A marine research foundation releases captive-bred catshark hatchlings on the seabed and surveys the sites afterwards. It needs a small tethered underwater vehicle (ROV) that carries a release cage.

1. Build 40 a year at a works cost of €6,000 each. We are a small subsea workshop with two fitters and a total tooling budget of €3,000.
2. Work in sea water at 30 bar, about 300 m.
3. The cage holds at least 3.5 litres, shows the animals from all sides and has no opening that passes a head of 7 x 11 mm. A diver opens it with one gloved hand, and the pilot watches them leave.
4. Carry 1.2 kg of dead weight in the cage and stay level.
5. Hold station in a 0.5 m/s current from any side, and move sideways without turning.
6. Run two hours per charge on a normal release. Power can be cut without opening anything, and the battery changed without opening the electronics.
7. Live video, tilting at least 60 degrees up and down, with 5,000 lm of dimmable light.
8. Use our 7.6 mm tether, which offers one signal pair for the link and may be pulled at 100 N.
9. Without the cage, fit 600 x 450 x 350 mm; with it, 1,000 x 750 x 350 mm. Total mass is at most 20 kg in air.
10. Float up slowly if power fails.
11. Survive lifting through the surface at 0.5 m/s with a 2 g jerk, cage loaded.
12. Give gloved hands a hold at each end, and let a deckhand steady the cage from starboard.
13. Propellers are changed on deck with hand tools, thrusters in place.

---

**Placing the cage**

1. **The cage goes low, ahead of the camera.** Under the floor, a box of 224 x 154 mm inside needs 102 mm of depth for 3.5 L. Added to a 300 mm vehicle, that breaks the 350 mm limit and hides the animals. Ahead, the box's centre lies 286 mm in front of the camera's tilt axis and 118 mm below it, 22 degrees down.

2. **A clear box sits on a pipe frame.** Five 4 mm acrylic panels and an acrylic lid enclose 224 x 154 x 126 mm, or 4.35 L. They are tied to a rectangle of 32 mm PVC pressure pipe with foam cores. A 300 mm pole in the starboard tee is the deckhand's hold. The lid's catch stands 13 mm off the wall for a finger, and the open lid rests on the port tee.

3. **The box must empty as it rises.** A closed box would lift 4.46 kg of water, 234 mm ahead of the floor's edge: 10.2 N m more on the rods. The floor therefore has 46 slots of 64 x 4 mm (11,600 mm²), and the lid has four to let air in.

4. **Two M10 A4-80 rods carry the cage.** Cage and rods weigh 2.4 kg, the payload 1.2 kg and the foam that dead weight still needs 0.4 kg. About 3.0 kg of water is still inside at 0.5 m/s, an estimate to be tested. Then 7.0 x 9.81 x 0.234 = 16.1 N m. Over two roots of 53 mm³ that is 152 MPa, or 303 MPa at 2 g, against a yield of 600. M8 rods, with roots of 26.5 mm³ and 0.3 kg less to carry, would reach 580 MPa and leave almost nothing for an uneven load. M10 rods, nuts and washers weigh 0.22 kg more in water. Two foam sleeves of 40 x 118 mm on the rods, 0.28 L in all, carry that: 0.28 x (1.025 - 0.25) = 0.22 kg.

**Staying level with weight on the nose**

5. **Four lift thrusters, not two.** The payload weighs 11.8 N at 486 mm from mid-length: 5.7 N m nose down. The vehicle's own righting moment is at most 18.4 x 9.81 x 0.032 = 5.8 N m, with an estimated 32 mm between its centres. Two lift thrusters abreast at mid-length could not hold it level. With pairs at 92 mm fore and aft, the payload alone asks 18.5 N up of each fore unit and 12.6 N down of each aft one.

6. **Four level thrusters stand at 35 degrees to the keel line.** Set straight, they could not push sideways. A 0.5 m/s beam current on 0.18 m² gives 0.5 x 1,025 x 1.2 x 0.18 x 0.25 = 28 N, or 28 / (4 sin 35°) = 12 N each.

7. **One motor serves both.** Rated 0.22 N m at 3,500 rpm is 81 W. With half of it in the jet, through a 3,520 mm² annulus, thrust is (4 x 1,025 x 0.00352 x 40²)^⅓ = 28 N ahead; in reverse it is less. Two screws at 9.5 mm radius drive each propeller, at 26 N each for the 0.5 N m peak.

8. **The motors flood.** A sealed motor would take 3 MPa on its 4.9 mm shaft, a steady 57 N inward, and need eight shaft seals. Here the stator is potted and the shaft runs in acetal bushes in water. One bush flange takes forward thrust, the other takes reverse thrust through a collar.

**Keeping 30 bar out**

9. **Two housings.** With the 146 mm pack in the electronics hull, the hull would grow from 399 to 545 mm over dome and fittings, and every battery change would open the electronics. A separate tube on the floor also keeps the weight low.

10. **Aluminium 6061 tubes.** An acrylic tube of 114 mm with a 6.5 mm wall would buckle at roughly 30 bar, which leaves no margin. In aluminium the thinnest wall with air behind it, 4 mm under the blind hole of the clocking pin, sees about 3 x 57 / 4 = 43 MPa against a yield of 276. Each flange has two radial O-rings and a face ring.

11. **One thread for all 23 cap ports, M10 x 1.** Penetrators, vents and blank share one hexagon form, which serves the cost aim. Epoxy fills each penetrator round the cores and stops water under a cut jacket. Between the strands only the battery leads are sealed, with solder; the other cables must get the same.

**A frame that weighs nothing in the water**

12. **12 mm HDPE panels.** Side plates in 4 mm aluminium would weigh about 1.3 kg in water and need 1.6 L more foam; HDPE floats. It is soft, though. Four M3 heads at 3.3 kN in total would press on it at 50 MPa, so a 36 mm stainless plate under them brings this to 4 MPa. Frame screws run into barrel nuts.

13. **Foam above, steel below.** Two floats of 250 kg/m³ foam lie on the deck. Four ballast plates of 0.21 kg sit aft under the floor, against the cage.

**Seeing, power and tether**

14. **Camera and lamps.** The camera tilts 90 degrees each way behind an acrylic dome. Camera and cradle, 0.02 kg at about 20 mm, need 0.004 N m; the servo is rated 0.06. Four lamps have 1,500 lm emitters, cooled through metal into the body.

15. **Battery.** The pack holds 14.8 V x 18 Ah = 266 Wh. Lamps take 48 W; computer, modem and camera 11 W. A 130 W budget leaves 71 W for thrust and losses. A switch on the battery cap turns the pack off. Each thruster has a 30 A controller, and software limits the total to 45 A.

16. **Tether.** It takes one and three quarter turns round a drum on the deck. With friction of 0.3, the first tie, at 480 degrees, sees at most 1/12 of the pull, and the second, at 620 degrees, about 1/26.

**Making 40 a year**

€3,000 does not pay for a duct mould, let alone a set. So:
- Side plates, deck, floor: routed HDPE, flat parts; deck and floor are also drilled in their edges.
- Floats: routed foam, painted. The rods' sleeves are turned from the same foam.
- Tubes, flanges, caps, lamps, penetrators: turned 6061, anodised. Tubes are machined only at their ends and a few holes. The lamps' heat plates and the tray's rods stay bare.
- Hull cradles, hull clamps and lamp brackets: milled 6061. Battery saddles and straps: milled PVC.
- Shafts and collars: turned 316. Foot plates: laser-cut 316. Ballast: sawn 316.
- Power, autopilot and lamp boards: FR4, etched and placed.
- Ducts, motor bases, cones, propellers, tether drum, small brackets: printed PA12 powder, hollow where water may enter.
- Tray and box panels: laser-cut ABS and acrylic. Pipes: sawn PVC. Clamp liners: EPDM strip.
- Bought: motors, controllers, computer, modem, camera, servo, battery, dome, glass, emitters, pipe fittings, seals, screws.

**Building and opening it**

1. Build thrusters and lamps with their cables.
2. Fit ballast, battery housing, cage rods and their foam sleeves to the floor; cradles, tether drum and level thrusters to the deck.
3. Join the panels with the side plates; add lift thrusters and lower lamps.
4. Pot the cables, fit them to the caps, and plug up the electronics tray. Nothing is soldered in the hull.
5. Slide on tube and dome, and close the clamps.
6. Tie cables along deck and floor; add floats, upper lamps and cage.
7. Insert the battery last, switched off. Test both housings under vacuum and trim in water.

For service, untie the cables, undo eight clamp screws and set the hull 15 mm up on packing, clear of its pin and the cage's lid. After two lock screws its tube slides off forward. A propeller leaves through its duct's outlet after two tail screws and two of its own.

**Check against the brief**

1. Cost: not costed; parts, fitters' hours and tooling must still be added up. One port thread, flat panels and mould-free parts serve it.
2. 30 bar: to be proof-tested. The hull's rear cap is the most stressed metal of the housings, about 170 MPa between its ports.
3. Cage: volume, openings and view met. It holds 4.35 L behind six clear faces; its slots and notches are 4 mm wide, and the barb fills the catch's slot. The camera sees the animals leave through the clear wall and over the open top. One-handed opening is to be tried in gloves.
4. Payload: not shown. Without the foam under 10, the fore lift thrusters must give their 18.5 N in reverse, which has to be worked out, then tested; endurance then falls to about 40 minutes, an estimate.
5. Current: 12 N needed, 28 N estimated ahead, for the vehicle without its tether. Against a beam current two of the four level thrusters push in reverse, and whether they reach 12 N there has to be worked out, then tested. Each metre of tether across the stream adds 0.5 x 1,025 x 1.2 x 0.0076 x 0.25 = 1.2 N; the length it can hold must be calculated before the test.
6. Two hours: 266 / 130 = 2.05 h, with no reserve; to be tested. If a normal release draws more than this budget, the pack must grow. Switch and separate battery: met.
7. Tilt: met at 60 degrees; at the full 90 the dome's ring hides more than half the picture. Light: dimmable, 6,000 lm at the emitters; to be measured through the glass. Live video is wired to the tether's one pair; to be tried over its full length.
8. Tether: fits, 7.6 mm in a 9 mm fairlead; 100 N to be tested.
9. Size: met, 541 x 399 x 300 mm without the cage and its rods and 877 x 672 x 300 mm with it, lid shut. Mass: 18.4 kg estimated, about 18.8 kg with the foam under 10; to be weighed.
10. Floating: without the payload about 1 N of lift is estimated, under 1% of the weight, so it isn't shown until each vehicle is trimmed in sea water. With 1.2 kg of dead weight aboard it sinks if power fails, and must be hauled up by its tether: missed. It hangs about 45 degrees nose down with thrusters off. For dead weight the cage must get removable blocks of the floats' foam, 1.2 / (1.025 - 0.25) = 1.55 L and 0.4 kg; where they leave 3.5 L of the box, the view and the drain slots free has to be worked out.
11. Lifting: 303 of 600 MPa with the load shared evenly, the foam under 10 included. The pole, or a payload that slides to one side, loads one rod more; one that slides forward loads both. The whole load on one rod would be 606 MPa, so the worst share, and the force on the printed cleats, must be worked out before release, then tested. The frame must also get a lifting point, which isn't in the model yet: the jerk takes (18.8 + 1.2 + 3.0) x 9.81 x 2 = 451 N, the tether only 100.
12. Holds: the 300 mm pole to starboard is met. The larger windows at each end are 56 x 86 mm; to be tried in gloves, and lengthened if too tight.
13. Propellers: met; one tail screw of the starboard bow thruster needs a short hex key.

Accepted trade-offs: hatchlings are loaded with the box in the water, all eight thrusters cannot run at full power together, and without anodes the vehicle needs rinsing after each dive. Still open: an aborted dive lifts the hatchlings out dry, and the foundation has to be asked about that.

The model below still has no foam for dead weight, no lifting point, and no solder between the strands of the thruster, lamp and tether cables. I will not release it until these are put right.

design.py (build123d, millimetres) builds the pieces and their assembly, and ends with product, the parts list, where each made piece names the folder of its shop programs. Its other words: bodies: what moves as one, the first standing still; joins: how the copies of a body hold; joints: a tree, each at 0 in the pose drawn; after: joints that move first; holds_by: the pair that keeps a setting, or hand, or load; lifted: off the floor for this move; stops: copies that meet at the end of a range; order: each copy with the way it comes from, and how far; show: about six seconds of the product at work; limbs: a latch, tab or flap that bends as part of its piece; yearly: how many are made in a year; spec: the ratings, loads, sizes and flows of such a product; drives: what moves each axis; tools: tool points with their payload; balances: it walks, flies, swims or balances; harnesses: wires and cables with their ends, holds and runs, cut to length. Part 1 of 4:

FILE: design.py
"""Eight-thruster observation ROV with a release cage for catshark hatchlings. It faces -y; +x is its port side."""

import math

from build123d import *


SIDES = (-1, 1)
CLEAR = {2: 2.4, 2.5: 2.9, 3: 3.4, 4: 4.5, 5: 5.5, 8: 8.5, 10: 10.2}  # clearance holes
COARSE = {2: 0.4, 2.5: 0.45, 3: 0.5, 4: 0.7, 5: 0.8, 6: 1}  # pitches to ISO 261
PILOT = 1.7  # for 2.2 thread-forming screws

# Frame
LENGTH, WIDTH, HEIGHT, PANEL = 520, 390, 300, 12
INNER = WIDTH / 2 - PANEL
FLOOR_Z, DECK_Z = 4, 203
FLOOR_TOP, DECK_TOP = FLOOR_Z + PANEL, DECK_Z + PANEL
SKID_R, SHOULDER_R, CORNER_R = 42, 10, 6
GRIP_Y, GRIP_W, GRIP_R, GRIP_SWEEP, GRIPS = 198, 56, 10, 42, ((44, 98), (110, 196))  # end windows, from and to in z; the upper takes four fingers
BAY_L, BAY_Z, BAY_R = 272, (24, 194), 30
SIDE_SCREWS = [(y, DECK_Z + PANEL / 2) for y in (-205, -143, 0, 143, 205)] + [(y, FLOOR_Z + PANEL / 2) for y in (-210, -30, 30, 210)]
SIDE_DOWELS = [(s * y, z + PANEL / 2) for y, z in ((190, DECK_Z), (195, FLOOR_Z)) for s in SIDES]
BARREL_D, BARREL_HOLE, BARREL_IN, EDGE_DEPTH = 10, 9.9, 15, 24  # barrel nuts of the frame screws, pressed into reamed holes
DOWEL_D, DOWEL_L, DOWEL_SEAT, DOWEL_HOLE = 5, 20, 4.9, 5.1
PANEL_INSERTS = {4: (6.5, 0.75, 8, 5.8), 5: (8, 1, 10, 7.2)}  # self-tapping inserts: outer thread, its pitch, length, pilot hole
WASHER, WIDE_WASHER = (9, 4.3, 0.8), (15, 5.3, 1.2)  # M4 to ISO 7089, M5 to ISO 7093
DECK_L, DECK_SLOT, BRIDGE = 456, 135, (208, 256)
CABLE_BAY = (164, 146)  # width and start of the opening behind the hull
FLOOR_L, FLOOR_EDGE_L, FLOOR_NOSE_W = 504, 460, 260
HOLLOW_R, HOLLOW_DEPTH = 130, 11  # in the floor's front edge
SPINE_W, FLOOR_BAY_Y, FLOOR_BAY_R = 124, (53, 185), 20
BALLAST, BALLAST_BED, BALLAST_SINK, BALLAST_CSK = (65, 50, 8), (75, 50.6), 4, 9
BALLASTS = [(-86, 220), (0, 220), (86, 220), (0, 165)]  # aft, against the cage; they leave about 1 N of lift in sea water
TIE_SLOT, TIE_BAR = (8, 4), 12  # slot length and width; pitch of a pair
TRUNK_X, TRUNK_Z, TRUNK_PITCH, TRUNK_TIES = 75, DECK_Z - 3.4, 6.6, (-92, -30, 80, 138)  # thruster cables
EDGE_X, EDGE_TIES = 169, (-25, 168)  # upper lamp cables
STERN_TIES, STERN_TIE_Y, TIE_HOLE = (125, 66), 214, 5  # they keep those cables out of the stern thrusters' jets
KEEL_X, KEEL_TIES = 44, (-55, 115)  # lower lamp cables

# Floats
FLOAT_H, FLOAT_X, FLOAT_WAIST_X, FLOAT_WAIST_Y = 77, 70, 60, (-130, 130)
FLOAT_CORNER, FLOAT_EDGE, WELL_EDGE = 16, 10, 6
FLOAT_SCREWS = [(96, -207), (131, 0), (96, 207)]
FLOAT_HOLE, FLOAT_SCREW_SEAT, FLOAT_SCREW_SINK = 7, 16, 9
WELL_D, WELL_GATE, FLOAT_WELL_D, FLOAT_GATE = 103, 56, 99, 44  # in the deck, and in the floats
SCOOP_R, SCOOP_Y = 26, -176
DROP, DROP_W = (165, -166), 22  # open way down for the upper lamp's cable
CLAMP_WAY, CLAMP_WAY_X = (70, 28, 11), 50  # both hull clamps are unscrewed and lifted out between the floats
EAR_POCKET, EAR_POCKET_X, TIE_POCKET, STERN_POCKET = (40, 24, 8), 76, (36, 14, 4), (14, 22, 4)

# Thrusters: z runs from the nozzle's inlet toward the tail, the foot is at +x
NOZZLE_R, THROAT_R, NOZZLE_L, OUTLET_R, NOZZLE_WALL = 48.5, 39, 45, 42.3, 1.1
FOOT_X, FOOT_W, FOOT_PITCH = 52, 30, 19
FOOT_HOLES = [(a * FOOT_PITCH / 2, (NOZZLE_L + b * FOOT_PITCH) / 2) for a in SIDES for b in SIDES]
FOOT_PILOT, PILOT_H, PILOT_HOLE, PILOT_BORE = 13.65, 2.5, 14, 10  # a spigot in the panel takes the thrust off the screws
FOOT_CORE_D, FOOT_CORE_R, FOOT_CORE_L = 6, 10.5, 13  # the foot is cored out between its inserts
FOOT_PLATE, FOOT_PLATE_BORE, FOOT_PLATE_T = 36, 16, 1.5  # spreads the four screws' 3.3 kN over the HDPE at about 4 MPa
INSERT_D, INSERT_L = 4, 6
POD_R, POD_WALL = 20, 2
BASE_Z, WEB_T, LIP = (-12, 6), 2.5, 1.5
ARM_ANGLES, ARM_T, ARM_TIP, ARM_TIP_W, ARM_TIP_L = (45, 135, 225, 315), 5, 44, 8, 9
LEAD_Z, LEAD_SLOT = -5.5, 6.8
STATOR_BORE, TUBE_D, TUBE_END = 11, 10.7, 22  # bearing tube
BUSH_BORE, BUSH_D, BUSH_L, BUSH_FLANGE, BUSH_T, BUSH_PRESS = 5, 7, 5, 11, 1, 0.08
END_PLAY = 0.1
STATOR_D, STACK_Z, POTTING_D, TEETH = 27, (8, 19), 22, 9
RING_D, RING_BORE, RING_Z, MAGNETS, AIR_GAP = 35, 32, (7, 27), 12, 0.5
ROTOR_Z = (TUBE_END + BUSH_T + END_PLAY, 29)
FLUSH_D, FLUSH_R, FLUSH_ANGLES = 4, 8, (60, 120, 240, 300)  # through rotor cap and hub: air out, water past winding and bush
WEB_VENT_D, WEB_VENT_R, TIP_VENT_D = 3, 14, 2  # the same for the bush in the nose
SHAFT_D, SHAFT_SEAT_D, SHAFT_TIP, SHAFT_FLAT, SHAFT_FLAT_L = 4.9, 5.03, -20.5, 2, 4
COLLAR_D, COLLAR_L, COLLAR_EDGE = 12, 6, 0.4
COLLAR_Z = BASE_Z[0] - BUSH_T - END_PLAY - COLLAR_L / 2
PROP_R, PROP_PITCH, BLADES, BLADE_Z, HUB_END, PROP_SCREW_R = 38, 74, 3, 19.5, 31.5, 9.5
BLADE_SECTIONS = ((15, 20, 2.8), (23, 28, 2.3), (31, 33, 1.8), (39, 30, 1.4))  # radius, chord, thickness
NOSE_TIP, NOSE_SCREW_R, NOSE_SEAT = -43, 14.5, -15
TAIL_Z, VANE_T, VANE_Z, VANE_R = (33, 70), 2, 35, 40.6
TAIL_SCREW_R, TAIL_BOSS_D, TAIL_BOSS_L, TAIL_EAR_T = 44.5, 7.8, 9, 2.5  # the tail cone unscrews, and the propeller follows it through the outlet
LEVEL_AT, LEVEL_ANGLE = (110, 180), 35  # degrees off the keel line
LIFT_AT, LIFT_INLET = (INNER - FOOT_X, FLOOR_BAY_Y[0] + THROAT_R), 204  # each jet passes through a bay of the floor

# Pressure housings for 30 bar: outside, bore, seal seat, length, flange bore, bolt circle, face ring's bore, angles of the lock screws and pry slots
HULL = dict(od=114, bore=101, seat=102, length=298, throat=88, bolts=107, face=94, locks=(60, 120), pries=(90, 270))
POD = dict(od=89, bore=76, seat=77, length=260, throat=64, bolts=82, face=68, locks=(0, 180), pries=(30, 210))
HULL_Z, HULL_Y = 222, -187  # axis, and the tube's front end
POD_Z, POD_Y = 67, -150
FLANGE_T, SPIGOT_L, SPIGOT_PLAY, SEAT_L, BOLTS = 8, 24, 0.1, 26, 6
RADIAL_CORD, GLAND_W, GLAND_H, GLANDS = 3, 4, 2.5, (-19, -26)
LOCK_IN, LOCK_SOCKET, MOUTH_L = 4, (3.2, 2), 6.5  # set screws outboard of the seals clock a flange, and keep it in when the air inside warms
PRY_W, PRY_DEPTH = 2, 4  # slots for a blade between flange and tube
LEDGE_D, LEDGE_EDGE = 82, 0.5  # the front flange bears the dome's whole wall
FACE_CORD, FACE_GROOVE_W, FACE_GROOVE_H = 2, 2.7, 1.55
CAP_T = 12
BOW_Y, STERN_Y = HULL_Y - FLANGE_T, HULL_Y + HULL["length"] + FLANGE_T
POD_BOW_Y, POD_STERN_Y = POD_Y - FLANGE_T, POD_Y + POD["length"] + FLANGE_T
DOME_R, DOME_WALL, DOME_RIM_D, DOME_RIM_T, DOME_RING_T = 46, 4, 101, 5, 9
CLAMP_Y, CLAMP_W, CLAMP_X, CLAMP_H, CLAMP_FLAT, CLAMP_KNEE = (-171, 30), 20, 64, 68, 27, 30
EAR_X, EAR_SCREW, CRADLE_X, CRADLE_SCREW_X, CLAMP_BLEND = 80, (73, 5), 91.5, 86, 3.2
KEY_D, KEY_L, KEY_SEAT, KEY_HOLE, KEY_DEPTH, KEY_PLAY, KEY_CLEAR = 4, 10, 3.9, 4.2, 2.5, 0.3, 6  # a plastic pin in the rear cradle clocks the hull
KEY_FOOT = HULL["od"] / 2 - KEY_DEPTH + KEY_PLAY + KEY_L  # below the hull's axis
EAR_H = HULL_Z - DECK_TOP
LINER_T, LINER_SQUEEZE, LINER_W, LINER_ARC = 1.5, 0.2, 18, 170
SADDLE_Y, SADDLE_W, SADDLE_T, STRAP_SCREW_X, SADDLE_SCREW_X = (-133, 90), 114, 20, 51.5, 32
SADDLE_H, SADDLE_NOTCH, SADDLE_SEAT, SADDLE_GAP = POD_Z - FLOOR_TOP, 8, 8, 1
PACK_D, PACK_L, PAD_T, PAD_SQUEEZE, PAD_BORE = 75, 146, 6, 1.5, 56
PACK_Y = POD_Y + SPIGOT_L + PAD_T - PAD_SQUEEZE
PACK_LEADS, PACK_SWITCH_LEAD = [(s * 23, 7) for s in SIDES], (-18, -15)  # across and up, where they leave the pack
PULL_W, PULL_T, PULL_L, PULL_DROP = 15, 1, 82, (25.5, 29.5)  # the pack's pull strap reaches the tube's mouth
SLEEVE_D, SLEEVE_WALL = 75, 3.6
SLEEVE_L = POD["length"] - 2 * (SPIGOT_L + PAD_T - PAD_SQUEEZE) - PACK_L

# Penetrators, M10 x 1 to ISO 261
PORT_THREAD, PORT_PITCH, PORT_AF, PORT_HEX_H, PORT_H, PORT_STEM, PORT_CUP_D = 10, 1, 14, 6, 16, 18, 12
# Cups: outside, height above the cap, bore, depth, bore of the stem. No jacket passes its stem, so the sea cannot push a cable in.
CUP = dict(od=PORT_CUP_D, height=PORT_H, bore=9, depth=14, stem=5)
LAMP_CUP = CUP | dict(stem=4)
LARGE_CUP = dict(od=13.6, height=22, bore=11.5, depth=19, stem=6.5)
BARE_L, PORT_NUT_H = 5, 4  # a jacket ends this far above the cup's floor, and the resin closes round each core
PORT_CORD, PORT_SEAT_D, PORT_SEAT_H, PORT_SHANK = 1.5, 13.5, 1.2, 1.1
VENT_THREAD, VENT_TAP, VENT_SEAT_D, PLUG_H, PLUG_STEM = 6, 12, 9.5, 7, 10.5
KNOB_D, KNOB_H, KNOB_FLUTES = 16, 12, 8


def polar(r, degrees):
    return r * math.cos(math.radians(degrees)), r * math.sin(math.radians(degrees))


def port(r, side, degrees):
    """Across and up from the cap's centre, so many degrees down from the top."""
    return polar(r, 90 - side * degrees)


OUTER_PORTS, INNER_PORTS = 35, 17.5
THRUSTER_PORTS = [port(OUTER_PORTS, s, a) for s in SIDES for a in (15, 45, 75, 105)]
LAMP_PORTS = [port(OUTER_PORTS, s, a) for s in SIDES for a in (135, 165)]
SUPPLY_PORTS = [port(INNER_PORTS, s, 30) for s in SIDES]
VENT_PORT, TETHER_PORT = (port(INNER_PORTS, s, 90) for s in SIDES)
SENSOR_PORT, SPARE_PORT = (port(INNER_PORTS, s, 150) for s in SIDES)
HULL_PORTS = [*THRUSTER_PORTS, *LAMP_PORTS, *SUPPLY_PORTS, VENT_PORT, TETHER_PORT, SENSOR_PORT, SPARE_PORT]
POD_PORTS = [port(20, s, a) for a in (36, 108) for s in SIDES] + [port(20, 1, 180)]  # two leads, main switch, vent, relief valve

# Electronics tray, with heights taken from the hull's axis
TRAY_T, TRAY_W, TAB_W, TAB_X, TAB_PLAY = 4, 80, 14, 22, 0.3
BULKHEAD_D, BULKHEAD_RIM, BULKHEAD_BAR = 100, 5, 13
ROD_D, ROD_STUD, ROD_TAP, SHORT_ROD, SHORT_STUD, LONG_ROD = 5, 10, 8, 53, 5, 220
RODS = [port(40.5, 1, a) for a in (0, -150, 150)]  # one on top, which leaves fuses and terminals open from above
TRAY_AFT = STERN_Y - SHORT_ROD - TRAY_T
TRAY_FORE = TRAY_AFT - LONG_ROD
CAMERA_TIE_Y, LAMP_TIE_Y, TRAY_SLOT_X = TRAY_FORE + 9, 0, 31.5
ESC, ESC_Y, RACK_FLOOR, RACK_H, RACK_L, RACK_SCREW_Y = (5, 32, 17), 26, 3.5, 14, 26, 8
BULLET_D, BULLET_SOCKET, BULLET_PITCH = 3.5, (4.5, 4), 5  # motor sockets of a speed controller
ESC_X = [s * x for s in SIDES for x in (12.5, 20, 27.5, 35)]
ESC_Z = TRAY_T / 2 + RACK_FLOOR + ESC[2] / 2
BOARD_T, BOARD_R, BOARD_HOLE, STANDOFF, TALL_STANDOFF = 1.6, 3, 2.7, 6, 12
BOARD_Z = TRAY_T / 2 + STANDOFF
POWER_BOARD, POWER_Y = (84, 144), -82
POWER_HOLES = [(s * x, y) for s in SIDES for x, y in ((35, -57), (24, 20), (21, 68))]
TERMINAL_Y, FUSE_Y, PULSE_Y, INLET_Y, OUTLET_X, LAMP_OUTLET_Y, MODEM_OUTLET_Y, LINK_Y = 58.5, 43.5, 30, 4, 32, (17, 3), -13, (-24, -43)  # on the power board
TERMINAL, TERMINAL_PITCH = (10, 11, 17), 5  # a two-pole screw terminal for 32 A, one to each speed controller
TERMINAL_X, FUSE_X, PULSE_X = ([s * (first + k * pitch) for s in SIDES for k in range(4)] for first, pitch in ((6, TERMINAL[0]), (9.5, 9), (14, 7.5)))
INLET_W, INLET_H, LUG_T = 10, 6, 1  # tapped blocks for the battery leads' ring lugs
INLET_PIN, INLET_PIN_L, INLET_HOLE = 1.13, 2.5, 1.85
INLET_PINS = [(i * (INLET_W - INLET_PIN) / 2, j * (INLET_W - INLET_PIN) / 2) for i in (-1, 0, 1) for j in (-1, 0, 1)]
SENSOR_SOCKET_X, PROBE_SOCKET_X = -7, 6
PI_BOARD, PI_Y, HAT_BOARD = (85, 56), -120, (65, 56)
PI_HOLES = [(x, y) for x in (-29, 29) for y in (-24.5, 24.5)]  # Raspberry Pi HAT standard
PI_PORT_X, PI_LAN_Y, PI_USB_Y, PI_HEADER_Y = 54.5, -17.75, (1, 19), 24.5
HAT_Z = BOARD_Z + BOARD_T + TALL_STANDOFF
MODEM_BOARD, MODEM_Y = (42, 56), 22
MODEM_HOLES = [(x, y) for x in (-17, 17) for y in (-24, 24)]
TILT_Y = BOW_Y - DOME_RIM_T
SERVO_X, SERVO_CASE, SERVO_AXIS, SERVO_UP, SERVO_DOWN = -22, (22.8, 12.2), 6.1, 6.8, 15.9
SERVO_EARS, SERVO_EAR_T, SERVO_HOLES, SERVO_BOSS, SERVO_TOP = 32.3, 2.5, (-19.2, 8.6), 11.6, 10.8
SPLINE_D, SPLINE_TOP, SPLINE_TEETH = 4.8, 13.8, 21
HORN_HUB, HORN_H, HORN_T, HORN_HOLE = 7, 4, 1.5, 5.8
SERVO_MID = SERVO_AXIS - SERVO_CASE[0] / 2
BRACKET_T, SHELF_T, BRACKET_H, BRACKET_SCREWS, NUT_NOTCH = 5, 7.5, 20, (-9, 5), (24, 5)
CAMERA_W, CAMERA_HOLES, CAMERA_AHEAD, CRADLE_T = 32, 28, 15, 5.5

# Lamps: z runs along the beam, from the bezel's face
LAMP_X, LAMP_D, LAMP_NECK_D, LAMP_L = 157, 40, 36, 56
UPPER_LAMP, LOWER_LAMP = (-258, 270, 0), (-254, 36, 10)  # y, z, degrees of dip
BEZEL_L, BEZEL_LIP, APERTURE, LAMP_THREAD = 14, 2, 26, 36
GLASS_D, GLASS_POCKET, GLASS_T = 33, 33.6, 4
GLASS_SEAT = -BEZEL_LIP - GLASS_T
LAMP_RING, LAMP_GROOVE_W = 28, 2.1
LAMP_BORE, LAMP_WELL, LAMP_WELL_Z = 26, 22, -43
SINK_THREAD, SINK_Z, SINK_T, SINK_RELIEF, SINK_BOSS = 25, -18, 7, (25.4, 2), (5.5, 2.4)  # the heat plate screws down onto its shoulder, M25 x 1 to ISO 261
STAR_D, STAR_T, STAR_NOTCH_R, STAR_NOTCH, EMITTER = 20, 1.6, 9.5, 3, (7, 7, 0.9)
STAR_Z = SINK_Z + SINK_T
STAR_WIRES, STAR_SCREWS, SINK_PINS = ([polar(STAR_NOTCH_R, a + turn) for turn in (0, 180)] for a in (0, 60, 120))  # the last for a pin spanner
REFLECTOR_D, REFLECTOR_H, REFLECTOR_THROAT = 25.6, 2.8, 10.4  # it stands round the emitter, and 0.6 clear of the glass
LAMP_BOARD_D, LAMP_PAD_Y, EMITTER_PAD_X, GAP_PAD_T, GAP_PAD_SLOT = 21.4, -7, 9, 3, (8.5, 3)
LAMP_SHOULDER, FIN_GROOVES, FIN_GROOVE = -24, (-45, -49, -53), (2, 2)
LAMP_CLIP_D, LAMP_CLIP_T, LAMP_CLIP_H, PIVOT_DROP, SLIT_Y, SLIT_W, PINCH_X = 46, 16, 30, 7, 8, 1, 22
LAMP_REACH = INNER - LAMP_X
WAVE_WASHER = (10, 5.3, 0.5)  # M5 to DIN 137, pressed flat: it keeps a lamp's aim as the side plate creeps and cools

# Tether
TETHER_D, THRUSTER_CABLE_D, LAMP_CABLE_D, LEAD_D = 7.6, 6.3, 4.7, 7.6
TETHER_CORES_D, THRUSTER_CORES_D, LAMP_CORES_D, LEAD_CORE_D = 2.6, 4.2, 3.3, 6.2  # without the jackets
DRUM_R, DRUM_WALL, DRUM_RIM_R, DRUM_RIM_T, THIMBLE_BASE, WRAP_PITCH, WRAP_ANGLE = 25, 5, 34, 4, 8, 9, 630
WRAP_R, WRAP_Z = DRUM_R + 4, THIMBLE_BASE + WRAP_PITCH / 2
DRUM_H = THIMBLE_BASE + WRAP_PITCH * (1 + WRAP_ANGLE / 360)
THIMBLE_AT, THIMBLE_BOLTS, THIMBLE_TIES, THIMBLE_SLOT = (-WRAP_R, 234), [(-8, 0), (43, 8)], (480, 620), (7, 3)
FAIRLEAD_Y, FAIRLEAD_L, FAIRLEAD_BORE, FAIRLEAD_MOUTH, FAIRLEAD_WALL = 27, 20, 9, 24, 3
EYE, EYE_T, EYE_DROP, EYE_CLIP, EYE_AT = (38, 26), 6, 9, (12, 30), (250, 345, 105)
EYE_BORE, EYE_MOUTH = 7.2, 6.2  # the clip squeezes the tether

# Cage: 32 mm pressure pipe and its sockets, EN 1452
PIPE_D, PIPE_WALL, SOCKET_D, SOCKET_L, FITTING_L, ELBOW_R, ELBOW_D = 32, 2.4, 40, 22, 39, 19.5, 38
CAGE_X, CAGE_Y, CAGE_HALF, POLE_L = 155, -486, 79, 300
STUD_D, STUD_HOLE, STUD_X, STUD_L, STUD_PROUD = 10, 10.5, 68, 600, 15
STUD_FLOAT, STUD_FLOAT_Y = (40, CLEAR[STUD_D], 118), -255  # foam sleeves ahead of the floor: they carry what M10 rods weigh more than M8 in sea water
CAGE_Z = FLOOR_TOP + STUD_D / 2
PIPE_STOP = FITTING_L - SOCKET_L
CROSS_PIPE_L, SHORT_PIPE_L = 2 * (CAGE_X - PIPE_STOP), CAGE_HALF - 2 * PIPE_STOP
CLEAT_Y, CLEAT_SCREW_X, CLEAT_W, CLEAT_H = (-236, -25), 9, 14, 15
CLEAT_NUT_SEAT = 13  # under the floor
BOX_W, BOX_D, BOX_WALL_H, BOX_T = 232, 162, 126, 4
BOX_Z = CAGE_Z + PIPE_D / 2
LID_Z = BOX_Z + BOX_T + BOX_WALL_H
STRAP_X, STRAP_W, STRAP_T, STRAP_SLOT = 100, 4.8, 1.3, (7, 4)
DRAIN_SLOT, DRAIN_BAR, DRAIN_RIB, DRAINS = (64, 4), 4, 8, 23  # the box empties as it leaves the sea; too narrow for a hatchling's head
DRAIN_PITCH, DRAIN_ROW_PITCH = DRAIN_SLOT[1] + DRAIN_BAR, DRAIN_SLOT[0] + DRAIN_RIB
LID_VENT_Y = 66
HINGE_Y, HINGE_L, LEAF_W, LEAF_T, KNUCKLE_R = 45, 30, 22, 3, 3.5
LID_OPEN = 242  # the lid swings right over and lies on the port tee
HINGE_AT = (BOX_W / 2 + KNUCKLE_R, LID_Z + BOX_T + KNUCKLE_R)
CATCH_Y, CATCH_W, CATCH_L, CATCH_T, CATCH_FOOT, CATCH_GAP = 52, 34, 48, 3, 18, 0.3
BARB_DROP, BARB, BARB_PLAY, CATCH_SLOT, CATCH_SWING = 32, 1.5, 0.6, (16, 7), 4
CATCH_KNEE, CATCH_FLARE, CATCH_LIP = 37, 13, 5  # a gloved finger hooks under the tip
CATCH_SCREWS = [(11, s * 7) for s in SIDES]

UP = (Align.CENTER, Align.CENTER, Align.MIN)
DOWN = (Align.CENTER, Align.CENTER, Align.MAX)


def place(at, z=(0, 0, 1), x=None):
    return Plane(origin=at, z_dir=z, x_dir=x).location


def bore(d, depth):
    """Flat-bottomed holes, down from the current locations."""
    Cylinder(d / 2, depth, align=DOWN, mode=Mode.SUBTRACT)


def outline(points, plane=Plane.XZ):
    """A closed outline. A point (u, v, radius) is reached by an arc, clockwise if the radius is positive."""
    with BuildSketch(plane) as sketch:
        with BuildLine():
            for a, b in zip(points, [*points[1:], points[0]]):
                RadiusArc(a[:2], b[:2], b[2]) if len(b) == 3 else Line(a[:2], b[:2])
        make_face()
    return sketch.sketch


def bolt_circle(size):
    return [polar(size["bolts"] / 2, 360 * k / BOLTS) for k in range(BOLTS)]


def tie_pairs(x, ys):
    return [(s * x + t * TIE_BAR / 2, y) for s in SIDES for t in SIDES for y in ys]


def level_thruster(side, end):
    """Under the deck, foot up and nose forward."""
    along, across = polar(1, LEVEL_ANGLE)
    centre = (side * LEVEL_AT[0], end * LEVEL_AT[1], DECK_Z - FOOT_X)
    return place(centre, (-side * end * across, along, 0), (0, 0, 1)) * Pos(0, 0, -NOZZLE_L / 2)


def lift_thruster(side, end):
    """In a well of the float, foot on the side plate and nose down: the vehicle floats, so its steady push is downward."""
    return place((side * LIFT_AT[0], end * LIFT_AT[1], LIFT_INLET), x=(side, 0, 0))


def lamp_place(side, y, z, dip):
    return Pos(side * LAMP_X, y, z) * Rot(90 + dip, 0, 0)


# Starboard, then port; each from bow to stern. A base goes into its nozzle four ways, so that each cable leaves inboard.
THRUSTERS = [t for s in SIDES for t in (level_thruster(s, -1), lift_thruster(s, -1), lift_thruster(s, 1), level_thruster(s, 1))]
MOTORS = [t * Rot(0, 0, a) for t, a in zip(THRUSTERS, [a for s in SIDES for a in (-90 * s, 180, 180, -90 * s)])]
LEVEL, LIFT, RIGHT_HANDED, LEFT_HANDED = (0, 3, 4, 7), (1, 2, 5, 6), (0, 1, 4, 6), (2, 3, 5, 7)
FOOT_SEAT, FOOT_SINK = FOOT_PLATE + 1, 3.5  # the deck's counterbores
LAMPS = [lamp_place(s, *at) for s in SIDES for at in (UPPER_LAMP, LOWER_LAMP)]
LAMP_CLIPS = [at * Pos(0, 0, LAMP_SHOULDER - LAMP_CLIP_T / 2) * Rot(0, 180 * (at.position.X < 0), 0) for at in LAMPS]
PIVOTS = [at * place((LAMP_REACH + PANEL, -PIVOT_DROP, 0), (1, 0, 0)) for at in LAMP_CLIPS]
DECK_SLOTS = tie_pairs(EDGE_X, EDGE_TIES) + [(s * (TRUNK_X + 9), y) for s in SIDES for y in TRUNK_TIES[1::2]]  # the other ties go round the wells' rims
STERN_HOLES = [(s * x, STERN_TIE_Y + t * TIE_BAR / 2) for s in SIDES for x, pair in zip(STERN_TIES, (SIDES, [1])) for t in pair]  # the inner ties go round the bridge's edge
FLOOR_SLOTS = tie_pairs(KEEL_X, KEEL_TIES)
CLEATS = [(s * STUD_X, y) for s in SIDES for y in CLEAT_Y]
CLEAT_SCREWS = [(x + s * CLEAT_SCREW_X, y) for x, y in CLEATS for s in SIDES]
SADDLE_SCREWS = [(s * SADDLE_SCREW_X, y) for y in SADDLE_Y for s in SIDES]
CLAMP_SCREWS = [(s * EAR_SCREW[0], y + e * EAR_SCREW[1]) for y in CLAMP_Y for s in SIDES for e in SIDES]
CRADLE_SCREWS = [(s * CRADLE_SCREW_X, y) for y in CLAMP_Y for s in SIDES]
TETHER_SCREWS = [(THIMBLE_AT[0] + x, THIMBLE_AT[1] + y) for x, y in THIMBLE_BOLTS]
FLOAT_INSERTS = [(s * x, y) for s in SIDES for x, y in FLOAT_SCREWS]
POWER_POSTS = [(x, POWER_Y + y) for x, y in POWER_HOLES]
PI_POSTS = [(y, PI_Y + x) for x, y in PI_HOLES]
MODEM_POSTS = [(x, MODEM_Y + y) for x, y in MODEM_HOLES]
RACK_SCREWS = [(0, ESC_Y + s * RACK_SCREW_Y) for s in SIDES]


def foot_screws(which, grip):
    return [THRUSTERS[k] * place((FOOT_X + grip, y, z), (1, 0, 0)) for k in which for y, z in FOOT_HOLES]


def foot_centres(which, grip):
    return [THRUSTERS[k] * place((FOOT_X + grip, 0, NOZZLE_L / 2), (1, 0, 0), (0, 1, 0)) for k in which]


DECK_PLATES, SIDE_PLATES = foot_centres(LEVEL, PANEL - FOOT_SINK), foot_centres(LIFT, PANEL)
DECK_FEET, SIDE_FEET = foot_screws(LEVEL, PANEL - FOOT_SINK + FOOT_PLATE_T), foot_screws(LIFT, PANEL + FOOT_PLATE_T)


# ---------------------------------------------------------------- frame


def make_side_plate():
    with BuildPart() as plate:
        with BuildSketch() as sketch:
            Rectangle(LENGTH, HEIGHT, align=(Align.CENTER, Align.MIN))
            fillet(sketch.vertices().group_by(Axis.Y)[0], SKID_R)
            fillet(sketch.vertices().group_by(Axis.Y)[-1], SHOULDER_R)
            for low, high in GRIPS:
                with BuildSketch(mode=Mode.SUBTRACT) as window:
                    with Locations((GRIP_Y, (low + high) / 2)):
                        Rectangle(GRIP_W, high - low)
                    swept, *others = window.vertices().sort_by_distance((0, HEIGHT))
                    fillet(others, GRIP_R)
                    fillet(window.vertices().sort_by_distance(swept)[0], GRIP_SWEEP)
                    mirror(about=Plane.YZ)
            with Locations((0, sum(BAY_Z) / 2)):
                RectangleRounded(BAY_L, BAY_Z[1] - BAY_Z[0], BAY_R, mode=Mode.SUBTRACT)
        extrude(amount=PANEL)
        with Locations(*SIDE_SCREWS, *[(at.position.Y, at.position.Z) for at in PIVOTS[:2]]):
            Hole(CLEAR[5] / 2)
        with Locations(*SIDE_DOWELS):
            Hole(DOWEL_HOLE / 2)
        with Locations(*[(at.position.Y, at.position.Z) for at in SIDE_FEET[:8]]):
            Hole(CLEAR[3] / 2)
        with Locations(*[(at.position.Y, at.position.Z) for at in SIDE_PLATES[:2]]):
            Hole(PILOT_HOLE / 2)
    return plate.part


def make_foot_plate():
    with BuildPart() as plate:
        Cylinder(FOOT_PLATE / 2, FOOT_PLATE_T, align=UP)
        Hole(FOOT_PLATE_BORE / 2)
        with GridLocations(FOOT_PITCH, FOOT_PITCH, 2, 2):
            Hole(CLEAR[3] / 2)
    return plate.part


def edge_holes(z, places=SIDE_SCREWS):
    return [place((s * INNER, y, PANEL / 2), (s, 0, 0)) for s in SIDES for y, height in places if height == z + PANEL / 2]


def barrel_holes(z):
    return [(s * (INNER - BARREL_IN), y) for s in SIDES for y, height in SIDE_SCREWS if height == z + PANEL / 2]


def make_deck():
    with BuildPart() as deck:
        with BuildSketch() as sketch:
            half = [(CABLE_BAY[0] / 2, BRIDGE[0]), (CABLE_BAY[0] / 2, CABLE_BAY[1] + (CABLE_BAY[0] - DECK_SLOT) / 2), (DECK_SLOT / 2, CABLE_BAY[1]), (DECK_SLOT / 2, -DECK_L / 2),
                    (INNER, -DECK_L / 2), (INNER, DECK_L / 2), (LEVEL_AT[0], DECK_L / 2), (DECK_SLOT / 2, BRIDGE[1])]
            Polygon(*half, *[(-x, y) for x, y in reversed(half)], align=None)
            fillet(sketch.vertices().filter_by(lambda v: abs(v.X) < INNER), FLOAT_CORNER)
            with GridLocations(2 * LIFT_AT[0], 2 * LIFT_AT[1], 2, 2):
                Circle(WELL_D / 2, mode=Mode.SUBTRACT)
            with GridLocations(2 * INNER, 2 * LIFT_AT[1], 2, 2):
                Rectangle(WELL_GATE, WELL_GATE, mode=Mode.SUBTRACT)
            with Locations(*[(s * INNER, DROP[1]) for s in SIDES]):
                SlotCenterToCenter(2 * (INNER - DROP[0]), DROP_W, mode=Mode.SUBTRACT)
            with Locations(*DECK_SLOTS):
                SlotOverall(*TIE_SLOT, rotation=90, mode=Mode.SUBTRACT)
        extrude(amount=PANEL)
        with Locations(*[(at.position.X, at.position.Y, PANEL) for at in DECK_PLATES]):
            CounterBoreHole(PILOT_HOLE / 2, FOOT_SEAT / 2, FOOT_SINK)
        with Locations(*[(at.position.X, at.position.Y) for at in DECK_FEET]):
            Hole(CLEAR[3] / 2)
        with Locations(*STERN_HOLES):
            Hole(TIE_HOLE / 2)
        with Locations(*CRADLE_SCREWS, *TETHER_SCREWS):
            Hole(CLEAR[5] / 2)
        with Locations(*FLOAT_INSERTS):
            Hole(PANEL_INSERTS[5][3] / 2)
        with Locations(*barrel_holes(DECK_Z)):
            Hole(BARREL_HOLE / 2)
        with Locations(*edge_holes(DECK_Z)):
            bore(CLEAR[5], EDGE_DEPTH)
        with Locations(*edge_holes(DECK_Z, SIDE_DOWELS)):
            bore(DOWEL_SEAT, DOWEL_L / 2)
    return deck.part


def make_floor():
    with BuildPart() as floor:
        with BuildSketch() as sketch:
            half = [(FLOOR_NOSE_W / 2, -FLOOR_L / 2), (INNER, -FLOOR_EDGE_L / 2), (INNER, FLOOR_EDGE_L / 2), (FLOOR_NOSE_W / 2, FLOOR_L / 2)]
            Polygon(*half, *[(-x, -y) for x, y in half], align=None)
            with Locations((0, HOLLOW_DEPTH - HOLLOW_R - FLOOR_L / 2)):
                Circle(HOLLOW_R, mode=Mode.SUBTRACT)
            fillet(sketch.vertices().filter_by(lambda v: abs(v.X) < INNER), SKID_R)
            with GridLocations(SPINE_W + INNER, sum(FLOOR_BAY_Y), 2, 2):
                RectangleRounded(INNER, FLOOR_BAY_Y[1] - FLOOR_BAY_Y[0], FLOOR_BAY_R, mode=Mode.SUBTRACT)
            with Locations(*FLOOR_SLOTS):
                SlotOverall(*TIE_SLOT, rotation=90, mode=Mode.SUBTRACT)
        extrude(amount=PANEL)
        with BuildSketch():
            with Locations(*BALLASTS):
                RectangleRounded(*BALLAST_BED, CORNER_R)
        extrude(amount=BALLAST_SINK, mode=Mode.SUBTRACT)
        with Locations(*BALLASTS):
            Hole(PANEL_INSERTS[4][3] / 2)
        with Locations(*[place((x, y, 0), (0, 0, -1)) for x, y in CLEAT_SCREWS]):
            CounterBoreHole(CLEAR[4] / 2, CLEAT_NUT_SEAT / 2, BALLAST_SINK)
        with Locations(*[place((x, y, 0), (0, 0, -1)) for x, y in SADDLE_SCREWS]):
            CounterBoreHole(CLEAR[4] / 2, SADDLE_SEAT / 2, BALLAST_SINK)
        with Locations(*barrel_holes(FLOOR_Z)):
            Hole(BARREL_HOLE / 2)
        with Locations(*edge_holes(FLOOR_Z)):
            bore(CLEAR[5], EDGE_DEPTH)
        with Locations(*edge_holes(FLOOR_Z, SIDE_DOWELS)):
            bore(DOWEL_SEAT, DOWEL_L / 2)
    return floor.part


def make_ballast():
    with BuildPart() as weight:
        Box(*BALLAST, align=DOWN)
        CounterSinkHole(CLEAR[4] / 2, BALLAST_CSK / 2, counter_sink_angle=90)
    return weight.part


def float_plan():
    fore, aft = FLOAT_WAIST_Y
    ramp = 2 * (FLOAT_X - FLOAT_WAIST_X)
    with BuildSketch() as plan:
        Polygon((INNER, -DECK_L / 2), (INNER, DECK_L / 2), (FLOAT_X, DECK_L / 2), (FLOAT_X, aft + ramp), (FLOAT_WAIST_X, aft), (FLOAT_WAIST_X, fore), (FLOAT_X, fore - ramp), (FLOAT_X, -DECK_L / 2), align=None)
        fillet(plan.vertices().filter_by(lambda v: v.X < INNER), FLOAT_CORNER)
    return plan.sketch


def float_lobe(side):
    with BuildPart() as lobe:
        extrude(float_plan(), FLOAT_H)
        fillet(lobe.edges().group_by(Axis.Z)[-1].filter_by(lambda e: e.center().X < INNER - 1), FLOAT_EDGE)
        with BuildPart(mode=Mode.SUBTRACT) as scoop:  # room for the upper lamp
            with Locations((LAMP_X - SCOOP_R, SCOOP_Y + SCOOP_R, UPPER_LAMP[1] - DECK_TOP - SCOOP_R)):
                Box(5 * SCOOP_R, 5 * SCOOP_R, 5 * SCOOP_R, align=(Align.MIN, Align.MAX, Align.MIN))
            fillet(scoop.edges(), SCOOP_R)
        for end in SIDES:  # wells of the lift thrusters
            at, r = (LIFT_AT[0], end * LIFT_AT[1], 0), FLOAT_WELL_D / 2
            well = [(0, 0), (r, 0), (r, FLOAT_H - WELL_EDGE), (r + WELL_EDGE, FLOAT_H, WELL_EDGE), (r + WELL_EDGE, FLOAT_H + 1), (0, FLOAT_H + 1)]
            revolve(outline(well, Plane(at, (1, 0, 0), (0, -1, 0))), Axis(at, (0, 0, 1)), mode=Mode.SUBTRACT)
            with Locations((INNER, at[1])):
                Box(FLOAT_GATE, FLOAT_GATE, FLOAT_H, align=UP, mode=Mode.SUBTRACT)
        for (w, l, h), spots in FLOAT_POCKETS:
            with BuildSketch():
                with Locations(*spots):
                    RectangleRounded(w, l, CORNER_R)
            extrude(amount=h, mode=Mode.SUBTRACT)
        with Locations(*[(x, y, FLOAT_H) for x, y in FLOAT_SCREWS]):
            CounterBoreHole(FLOAT_HOLE / 2, FLOAT_SCREW_SEAT / 2, FLOAT_SCREW_SINK)
        with BuildSketch():
            with Locations((INNER, DROP[1])):
                SlotCenterToCenter(2 * (INNER - DROP[0]), DROP_W)
            with Locations(*[(CLAMP_WAY_X, y) for y in CLAMP_Y]):
                RectangleRounded(*CLAMP_WAY)
        extrude(amount=FLOAT_H, mode=Mode.SUBTRACT)
        if side < 0:
            mirror(about=Plane.YZ, mode=Mode.REPLACE)
    return lobe.part


FLOAT_POCKETS = [(EAR_POCKET, [(EAR_POCKET_X, y) for y in CLAMP_Y]), (TIE_POCKET, [(TRUNK_X - 3, y) for y in TRUNK_TIES] + [(EDGE_X + 5, y) for y in EDGE_TIES]),
                 (STERN_POCKET, [(STERN_TIES[0], STERN_TIE_Y)])]


def make_port_float():
    return float_lobe(1)


def make_starboard_float():
    return float_lobe(-1)


EAR_HOLES = [place((s * EAR_SCREW[0], EAR_H, e * EAR_SCREW[1]), (0, 1, 0)) for s in SIDES for e in SIDES]
CRADLE_HOLES = [place((s * CRADLE_SCREW_X, EAR_H, 0), (0, 1, 0)) for s in SIDES]
KEY_MOUTH = place((0, KEY_FOOT - KEY_L, 0), (0, -1, 0))


def clamp_outline(ear):
    with BuildSketch() as sketch:
        half = [(ear, 0), (ear, EAR_H), (CLAMP_X, EAR_H), (CLAMP_X, CLAMP_KNEE), (CLAMP_FLAT, CLAMP_H)]
        Polygon(*half, *[(-x, y) for x, y in reversed(half)], align=None)
        fillet(sketch.vertices().filter_by(lambda v: abs(v.X) < ear), CLAMP_BLEND)
        Circle(HULL["od"] / 2 + LINER_T - LINER_SQUEEZE, mode=Mode.SUBTRACT)
    return sketch.sketch


def make_hull_clamp():
    """Its ears close on the cradle's, metal to metal, when the liners have their squeeze."""
    with BuildPart() as clamp:
        extrude(clamp_outline(EAR_X), CLAMP_W / 2, both=True)
        with Locations(*EAR_HOLES):
            bore(CLEAR[4], EAR_H)
    return clamp.part


def make_hull_cradle():
    """Tapped for the clamp's screws, and for its own from under the deck."""
    with BuildPart() as cradle:
        extrude(clamp_outline(CRADLE_X), CLAMP_W / 2, both=True)
        with Locations(*EAR_HOLES):
            bore(4, EAR_H)
        with Locations(*CRADLE_HOLES):
            bore(5, EAR_H)
        with Locations(KEY_MOUTH):
            bore(KEY_SEAT, KEY_L)
    return cradle.part


def liner(size, hole=0):
    with BuildPart() as strip:
        with BuildSketch(Plane.XZ.rotated((0, 0, 90 - LINER_ARC / 2))):
            with Locations(((size["od"] + LINER_T) / 2, 0)):
                Rectangle(LINER_T, LINER_W)
        revolve(axis=Axis.Z, revolution_arc=LINER_ARC)
        if hole:
            with Locations(place((0, 0, 0), (0, -1, 0))):
                bore(hole, size["od"])
    return strip.part


def make_hull_liner():
    return liner(HULL, KEY_CLEAR)


def make_battery_liner():
    return liner(POD)


def saddle_outline():
    with BuildSketch() as sketch:
        with Locations((0, SADDLE_GAP / 2)):
            Rectangle(SADDLE_W, SADDLE_H - SADDLE_GAP / 2, align=(Align.CENTER, Align.MIN))
        fillet(sketch.vertices().group_by(Axis.Y)[-1], 1.5)
        Circle(POD["od"] / 2 + LINER_T - LINER_SQUEEZE, mode=Mode.SUBTRACT)
    return sketch.sketch


SADDLE_TAP = 10
SADDLE_HOLES = [place((s * STRAP_SCREW_X, SADDLE_GAP / 2, 0), (0, -1, 0)) for s in SIDES] + [place((s * SADDLE_SCREW_X, SADDLE_H, 0), (0, 1, 0)) for s in SIDES]
STRAP_HOLES = [place((s * STRAP_SCREW_X, SADDLE_H, 0), (0, 1, 0)) for s in SIDES]


def make_battery_saddle():
    with BuildPart() as saddle:
        extrude(saddle_outline(), SADDLE_T / 2, both=True)
        with BuildSketch():  # ways for the lamp cables
            with Locations(*[(s * SADDLE_W / 2, SADDLE_H) for s in SIDES]):
                RectangleRounded(SADDLE_W - 2 * KEEL_X + SADDLE_NOTCH, 2 * SADDLE_NOTCH, SADDLE_NOTCH / 2)
        extrude(amount=SADDLE_T, both=True, mode=Mode.SUBTRACT)
        with Locations(*SADDLE_HOLES):
            bore(4, SADDLE_TAP)
    return saddle.part


def make_battery_strap():
    with BuildPart() as strap:
        extrude(saddle_outline(), SADDLE_T / 2, both=True)
        with Locations(*STRAP_HOLES):
            bore(CLEAR[4], SADDLE_H)
    return strap.part


def wrap(degrees):
    """The tether's axis, so far round the thimble's drum: it comes in low from the fairlead and climbs clockwise."""
    return Rot(0, 0, -degrees) * Pos(WRAP_R, 0, WRAP_Z + WRAP_PITCH * degrees / 360)


def make_tether_thimble():
    inside, top, end = DRUM_R - DRUM_WALL, DRUM_H + DRUM_RIM_T, FAIRLEAD_Y + FAIRLEAD_L
    throat, mouth = FAIRLEAD_BORE / 2, FAIRLEAD_MOUTH / 2
    level, line = Plane((WRAP_R, 0, WRAP_Z)), Axis((WRAP_R, 0, WRAP_Z), (0, 1, 0))
    with BuildPart() as thimble:
        with BuildSketch():
            Circle(DRUM_RIM_R)
            with Locations((WRAP_R, end - FAIRLEAD_WALL)):
                RectangleRounded(2 * DRUM_R, end, CORNER_R, align=(Align.CENTER, Align.MAX))
        extrude(amount=THIMBLE_BASE)
        revolve(outline([(inside, 0), (DRUM_R, 0), (DRUM_R, DRUM_H), (DRUM_RIM_R, DRUM_H), (DRUM_RIM_R, top), (inside, top)]), Axis.Z)
        fillet(thimble.edges().filter_by(GeomType.CIRCLE).filter_by(lambda e: e.radius > DRUM_R + 1 and e.center().Z > WRAP_Z), 1.5)
        revolve(outline([(0, FAIRLEAD_Y), (throat + FAIRLEAD_WALL, FAIRLEAD_Y), (mouth + FAIRLEAD_WALL, end), (0, end)], level), line)
        revolve(outline([(0, FAIRLEAD_Y), (throat - 0.1, FAIRLEAD_Y), (throat, FAIRLEAD_Y + 2), (mouth, end, DRUM_R), (0, end)], level), line, mode=Mode.SUBTRACT)
        with Locations(*[wrap(a) * Pos(DRUM_R - DRUM_WALL / 2 - WRAP_R, 0, -WRAP_PITCH / 2) for a in THIMBLE_TIES]):
            Box(2 * DRUM_WALL, *THIMBLE_SLOT, mode=Mode.SUBTRACT)
        with Locations(*THIMBLE_BOLTS):
            Hole(CLEAR[5] / 2)
    return thimble.part


def make_tether_eye():
    """Clips onto the tether, which lies along x."""
    with BuildPart() as eye:
        with BuildSketch(Plane.XZ):
            with Locations((0, -EYE_DROP)):
                SlotOverall(*EYE)
                SlotOverall(*(size - 2 * EYE_T for size in EYE), mode=Mode.SUBTRACT)
        extrude(amount=EYE_T / 2, both=True)
        fillet(eye.edges().filter_by(Plane.XZ), 2)
        Cylinder(EYE_CLIP[0] / 2, EYE_CLIP[1], rotation=(0, 90, 0))
        Cylinder(EYE_BORE / 2, EYE[0], rotation=(0, 90, 0), mode=Mode.SUBTRACT)
        Box(EYE[0], EYE_MOUTH, EYE_CLIP[0], align=UP, mode=Mode.SUBTRACT)
    return eye.part


# ---------------------------------------------------------------- thruster


def arm_screws():
    return [Rot(0, 0, a) * place((NOZZLE_R - 0.2, 0, ARM_TIP_L / 2 + 0.5), (1, 0, 0)) for a in ARM_ANGLES]


TAIL_SEATS = [Rot(0, 0, a) * Pos(TAIL_SCREW_R, 0, NOZZLE_L) for a in ARM_ANGLES[::2]]
FLUSH_HOLES = [polar(FLUSH_R, a) for a in FLUSH_ANGLES]

def make_nozzle():
    with BuildPart() as nozzle:
        foil = [(THROAT_R, NOZZLE_L), (THROAT_R, 9), (ARM_TIP, 0, -11), (NOZZLE_R - 2, 0), (NOZZLE_R, 2, -2), (NOZZLE_R, 12), (OUTLET_R, NOZZLE_L, -92)]
        revolve(outline(foil), Axis.Z)
        with BuildPart(mode=Mode.SUBTRACT):  # the foil is hollow and floods
            inner, outer = THROAT_R + NOZZLE_WALL, NOZZLE_R - NOZZLE_WALL
            revolve(outline([(inner, 39), (inner, 9), (ARM_TIP + 0.4, NOZZLE_WALL, -10), (outer - 0.5, NOZZLE_WALL), (outer, 2), (outer, 12), (inner + 2.8, 39, -91)]), Axis.Z)
            with Locations((0, 0, (NOZZLE_L - FOOT_W) / 2)):
                Box(2 * FOOT_X, FOOT_W, NOZZLE_L, align=(Align.MIN, Align.CENTER, Align.MIN), mode=Mode.SUBTRACT)
            with PolarLocations(ARM_TIP, len(ARM_ANGLES), ARM_ANGLES[0]):
                Box(20, ARM_TIP_W + 3, 2 * (ARM_TIP_L + 2), mode=Mode.SUBTRACT)
            with Locations(*TAIL_SEATS):
                Box(20, TAIL_BOSS_D + 1, 2 * TAIL_BOSS_L + 1, align=DOWN, mode=Mode.SUBTRACT)
        with Locations(*[at * Pos(0, 0, -TAIL_BOSS_L) for at in TAIL_SEATS]):
            Cylinder(TAIL_BOSS_D / 2, TAIL_BOSS_L, align=UP)
            Cone(TAIL_BOSS_D / 4, TAIL_BOSS_D / 2, TAIL_BOSS_L, align=DOWN)
        with Locations(*[Rot(0, 0, a) * place((NOZZLE_R, 0, 20), (1, 0, 0)) for a in (-28, 28, 180)]):
            bore(4, 4)
        with BuildSketch(Plane.YZ.offset(FOOT_X)):
            with Locations((0, NOZZLE_L / 2)):
                RectangleRounded(FOOT_W, FOOT_W, 5.5)
        extrude(amount=THROAT_R + 1 - FOOT_X)
        with Locations(place((FOOT_X + PILOT_H, 0, NOZZLE_L / 2), (1, 0, 0))):
            Cylinder(FOOT_PILOT / 2, PILOT_H, align=DOWN)
            chamfer(nozzle.faces().sort_by(Axis.X)[-1].edges(), 0.5)
            bore(PILOT_BORE, FOOT_CORE_L)
            with PolarLocations(FOOT_CORE_R, 4):
                bore(FOOT_CORE_D, FOOT_CORE_L)
        with Locations(*[place((FOOT_X, y, z), (1, 0, 0)) for y, z in FOOT_HOLES], *TAIL_SEATS):
            bore(INSERT_D, INSERT_L + 1.5)
        with Locations(*[Rot(0, 0, a) for a in ARM_ANGLES]):  # recesses for the arms, slots for the vanes
            Box(ARM_TIP, ARM_TIP_W + 0.6, ARM_TIP_L, align=(Align.MIN, Align.CENTER, Align.MIN), mode=Mode.SUBTRACT)
            with Locations((0, 0, VANE_Z)):
                Box(VANE_R + 0.25, VANE_T + 0.4, NOZZLE_L, align=(Align.MIN, Align.CENTER, Align.MIN), mode=Mode.SUBTRACT)
        with Locations(*arm_screws()):
            CounterSinkHole(2.7 / 2, 5 / 2, 6, 90)
    return nozzle.part


def make_motor_base():
    front, back = BASE_Z
    with BuildPart() as base:
        with BuildPart(mode=Mode.PRIVATE) as arm:
            for r, low, high in ((POD_R - 1.5, front + 2, 3), (THROAT_R, 0.5, ARM_TIP_L - 0.5)):
                with BuildSketch(Plane.YZ.offset(r)):
                    with Locations((0, (low + high) / 2)):
                        SlotOverall(high - low, ARM_T, rotation=90)
            loft()
            with Locations((ARM_TIP, 0, 0)):
                Box(ARM_TIP - PROP_R, ARM_TIP_W, ARM_TIP_L, align=(Align.MAX, Align.CENTER, Align.MIN))
        with Locations(*[Rot(0, 0, a) for a in ARM_ANGLES]):
            add(arm.part)
        web, inside = front + WEB_T, POD_R - 3
        hub = [(BUSH_D / 2, front), (POD_R - LIP - 0.2, front), (POD_R - LIP - 0.2, front + LIP), (POD_R, front + LIP), (POD_R, back), (inside, back), (inside, web), (TUBE_D / 2, web),
               (TUBE_D / 2, TUBE_END), (BUSH_D / 2, TUBE_END)]
        revolve(outline(hub), Axis.Z)
        with Locations(*[(0, s * NOSE_SCREW_R, front) for s in SIDES]):
            Cylinder(3, 10, align=UP)
            Cylinder(PILOT / 2, 8, align=UP, mode=Mode.SUBTRACT)
        with Locations(*[(*polar(WEB_VENT_R, a), web) for a in ARM_ANGLES]):
            bore(WEB_VENT_D, WEB_T)
        with BuildSketch(Plane.YZ.offset(POD_R)):  # open to the rim: the stator slides in with its cable
            with Locations((0, back)):
                SlotCenterToCenter(2 * (back - LEAD_Z), LEAD_SLOT, rotation=90)
        extrude(amount=-5, mode=Mode.SUBTRACT)
        with Locations(*arm_screws()):
            bore(1.9, 12.5)
    return base.part


def ogive(r, start, tip):
    """Half section of a cone with a curved flank and a round point, from radius r at start."""
    way = math.copysign(1, tip - start)
    with BuildSketch(Plane.XZ) as sketch:
        with BuildLine():
            Bezier((r, start), (r, start + 0.55 * (tip - start)), (0.35 * r, tip), (0, tip))
            Polyline((0, tip), (0, start - way), (r, start - way), (r, start))
        make_face()
    return sketch.sketch


def make_nose_cone():
    rim = BASE_Z[0]
    with BuildPart() as nose:
        revolve(ogive(POD_R, rim + LIP - 1.2, NOSE_TIP), Axis.Z)
        with BuildPart(mode=Mode.SUBTRACT):  # hollow, but for two screw bosses
            revolve(ogive(POD_R - POD_WALL, rim, NOSE_TIP + POD_WALL), Axis.Z)
            with BuildSketch(Plane.XY.offset(NOSE_TIP)):
                with GridLocations(0, 2 * NOSE_SCREW_R + 6, 1, 2):
                    SlotCenterToCenter(6, 8, rotation=90)
            extrude(amount=-NOSE_TIP, mode=Mode.SUBTRACT)
        with Locations((0, 0, rim + LIP)):
            bore(2 * (POD_R - LIP), LIP)
        with Locations(*[(0, s * NOSE_SCREW_R, NOSE_SEAT) for s in SIDES]):
            Hole(2.5 / 2)
            bore(5, NOSE_SEAT - NOSE_TIP)
        Hole(TIP_VENT_D / 2)  # floods and drains
    return nose.part


def make_tail_cone():
    start, tip = TAIL_Z
    with BuildPart() as tail:
        revolve(ogive(POD_R, start + 1, tip), Axis.Z)
        with BuildSketch(Plane.XY.offset(VANE_Z)):
            for angle in ARM_ANGLES[:2]:
                Rectangle(2 * VANE_R, VANE_T, rotation=angle)
        extrude(amount=NOZZLE_L + TAIL_EAR_T - VANE_Z)
        with BuildSketch(Plane.XY.offset(NOZZLE_L)):
            with PolarLocations(TAIL_SCREW_R - VANE_T, len(TAIL_SEATS), ARM_ANGLES[0]):
                SlotCenterToCenter(2 * VANE_T, TAIL_BOSS_D)
        extrude(amount=TAIL_EAR_T)
        with Locations(*TAIL_SEATS):
            Hole(CLEAR[3] / 2)
        revolve(ogive(POD_R - POD_WALL, start, tip - POD_WALL), Axis.Z, mode=Mode.SUBTRACT)
        Hole(TIP_VENT_D / 2)  # lets the air out
    return tail.part


def propeller(hand):
    with BuildPart() as prop:
        with BuildPart(mode=Mode.PRIVATE) as blade:
            for r, chord, thick in BLADE_SECTIONS:
                with BuildSketch(Plane.YZ.offset(r)):
                    with Locations((0, BLADE_Z)):
                        SlotOverall(chord, thick, rotation=hand * math.degrees(math.atan(PROP_PITCH / (2 * math.pi * r))))
            loft()
            Cylinder(PROP_R, 2 * NOZZLE_L, rotation=(0, 0, 180), mode=Mode.INTERSECT)
        with Locations((0, 0, HUB_END)):
            Cylinder(POD_R, HUB_END - RING_Z[0], rotation=(0, 0, 180), align=DOWN)
        with PolarLocations(0, BLADES):
            add(blade.part)
        with Locations((0, 0, ROTOR_Z[1])):
            bore(RING_D + 0.4, ROTOR_Z[1])
        with GridLocations(2 * PROP_SCREW_R, 0, 2, 1):
            Hole(CLEAR[3] / 2)
        with Locations(*FLUSH_HOLES):
            Hole(FLUSH_D / 2)
    return prop.part


def make_right_propeller():
    return propeller(1)


def make_left_propeller():
    return propeller(-1)


def make_stator():
    low, high = STACK_Z
    with BuildPart() as stator:
        with BuildSketch(Plane.XY.offset(low)):
            Circle(STATOR_D / 2)
            Circle(STATOR_D / 2 - 1.5, mode=Mode.SUBTRACT)
            with PolarLocations(STATOR_D / 2, TEETH, 180 / TEETH):
                Rectangle(5, 2, mode=Mode.SUBTRACT)
            with PolarLocations(9.5, TEETH):
                Rectangle(6, 2.4)
        extrude(amount=high - low)
        with Locations((0, 0, (low + high) / 2)):  # windings
            with PolarLocations(9.3, TEETH):
                Box(4.6, 4.6, high - low + 4)
        with Locations((0, 0, BASE_Z[0] + WEB_T)):  # the potted foot holds the cable's joints
            Cylinder(POTTING_D / 2, 10, align=UP)
            Cylinder(7.2, high - BASE_Z[0] - WEB_T, align=UP)
        Hole(STATOR_BORE / 2)
    return stator.part


def make_magnet_ring():
    low, high = RING_Z
    with BuildPart() as ring:
        with Locations((0, 0, high)):
            Cylinder(RING_D / 2, high - low, align=DOWN)
            bore(RING_BORE, high - STACK_Z[1] - 1)
        Hole(STATOR_D / 2 + AIR_GAP)
        with PolarLocations(RING_BORE / 2 - 1.6, MAGNETS):
            Box(3, 1.2, high, align=UP, mode=Mode.SUBTRACT)
    return ring.part


def rotor_cap_profile():
    low, high = ROTOR_Z
    spigot = RING_BORE / 2 - 0.02
    return [(spigot - 0.5, low), (spigot, low + 0.5), (spigot, RING_Z[1]), (RING_D / 2, RING_Z[1]), (RING_D / 2, high)]


def make_rotor_cap():
    with BuildPart() as cap:
        revolve(outline([(BUSH_BORE / 2, ROTOR_Z[0]), *rotor_cap_profile(), (BUSH_BORE / 2, ROTOR_Z[1])]), Axis.Z)
        with GridLocations(2 * PROP_SCREW_R, 0, 2, 1):
            Hole(3 / 2, NOZZLE_L)
        with Locations(*FLUSH_HOLES):
            Hole(FLUSH_D / 2, NOZZLE_L)
    return cap.part


def shaft_profile():
    return [(SHAFT_D / 2 - 0.5, SHAFT_TIP), (SHAFT_D / 2, SHAFT_TIP + 0.5), (SHAFT_D / 2, ROTOR_Z[0]), (SHAFT_SEAT_D / 2, ROTOR_Z[0] + 0.4), (SHAFT_SEAT_D / 2, ROTOR_Z[1])]


def make_rotor_shaft():
    with BuildPart() as shaft:
        revolve(outline([(0, SHAFT_TIP), *shaft_profile(), (0, ROTOR_Z[1])]), Axis.Z)
        with Locations((SHAFT_FLAT, 0, COLLAR_Z)):  # flat for the set screw
            Box(2, SHAFT_D, SHAFT_FLAT_L, align=(Align.MIN, Align.CENTER, Align.CENTER), mode=Mode.SUBTRACT)
    return shaft.part


def make_shaft_collar():
    with BuildPart() as collar:
        Cylinder(COLLAR_D / 2, COLLAR_L)
        chamfer(collar.edges().sort_by(Axis.Z)[-1], COLLAR_EDGE)
        Hole(BUSH_BORE / 2)
        with Locations(place((COLLAR_D / 2, 0, 0), (1, 0, 0))):
            bore(3, COLLAR_D / 2)
    return collar.part


# ---------------------------------------------------------------- pressure housings


def seat_profile(size):
    """From the tube's end face at z = 0 inward: a mouth that lets the rings pass the lock screws' holes, lead-in, seal seat, run-out."""
    r = size["seat"] / 2
    return [(r + 0.8, 0), (r + 0.8, -MOUTH_L), (r, -MOUTH_L - 2), (r, -SEAT_L), (size["bore"] / 2, -SEAT_L - 1)]


def lock_holes(size):
    """Bow end first."""
    return [Rot(0, 0, a) * place((size["od"] / 2, 0, e * (size["length"] / 2 - LOCK_IN)), (1, 0, 0)) for e in SIDES for a in size["locks"]]


def tube(size):
    half = size["length"] / 2
    with BuildPart() as body:
        end = [(size["od"] / 2, half), *[(r, half + z) for r, z in seat_profile(size)]]
        revolve(outline([*end, *[(r, -z) for r, z in reversed(end)]]), Axis.Z)
        with Locations(*lock_holes(size)):
            bore(3, size["od"] - size["bore"])
    return body.part
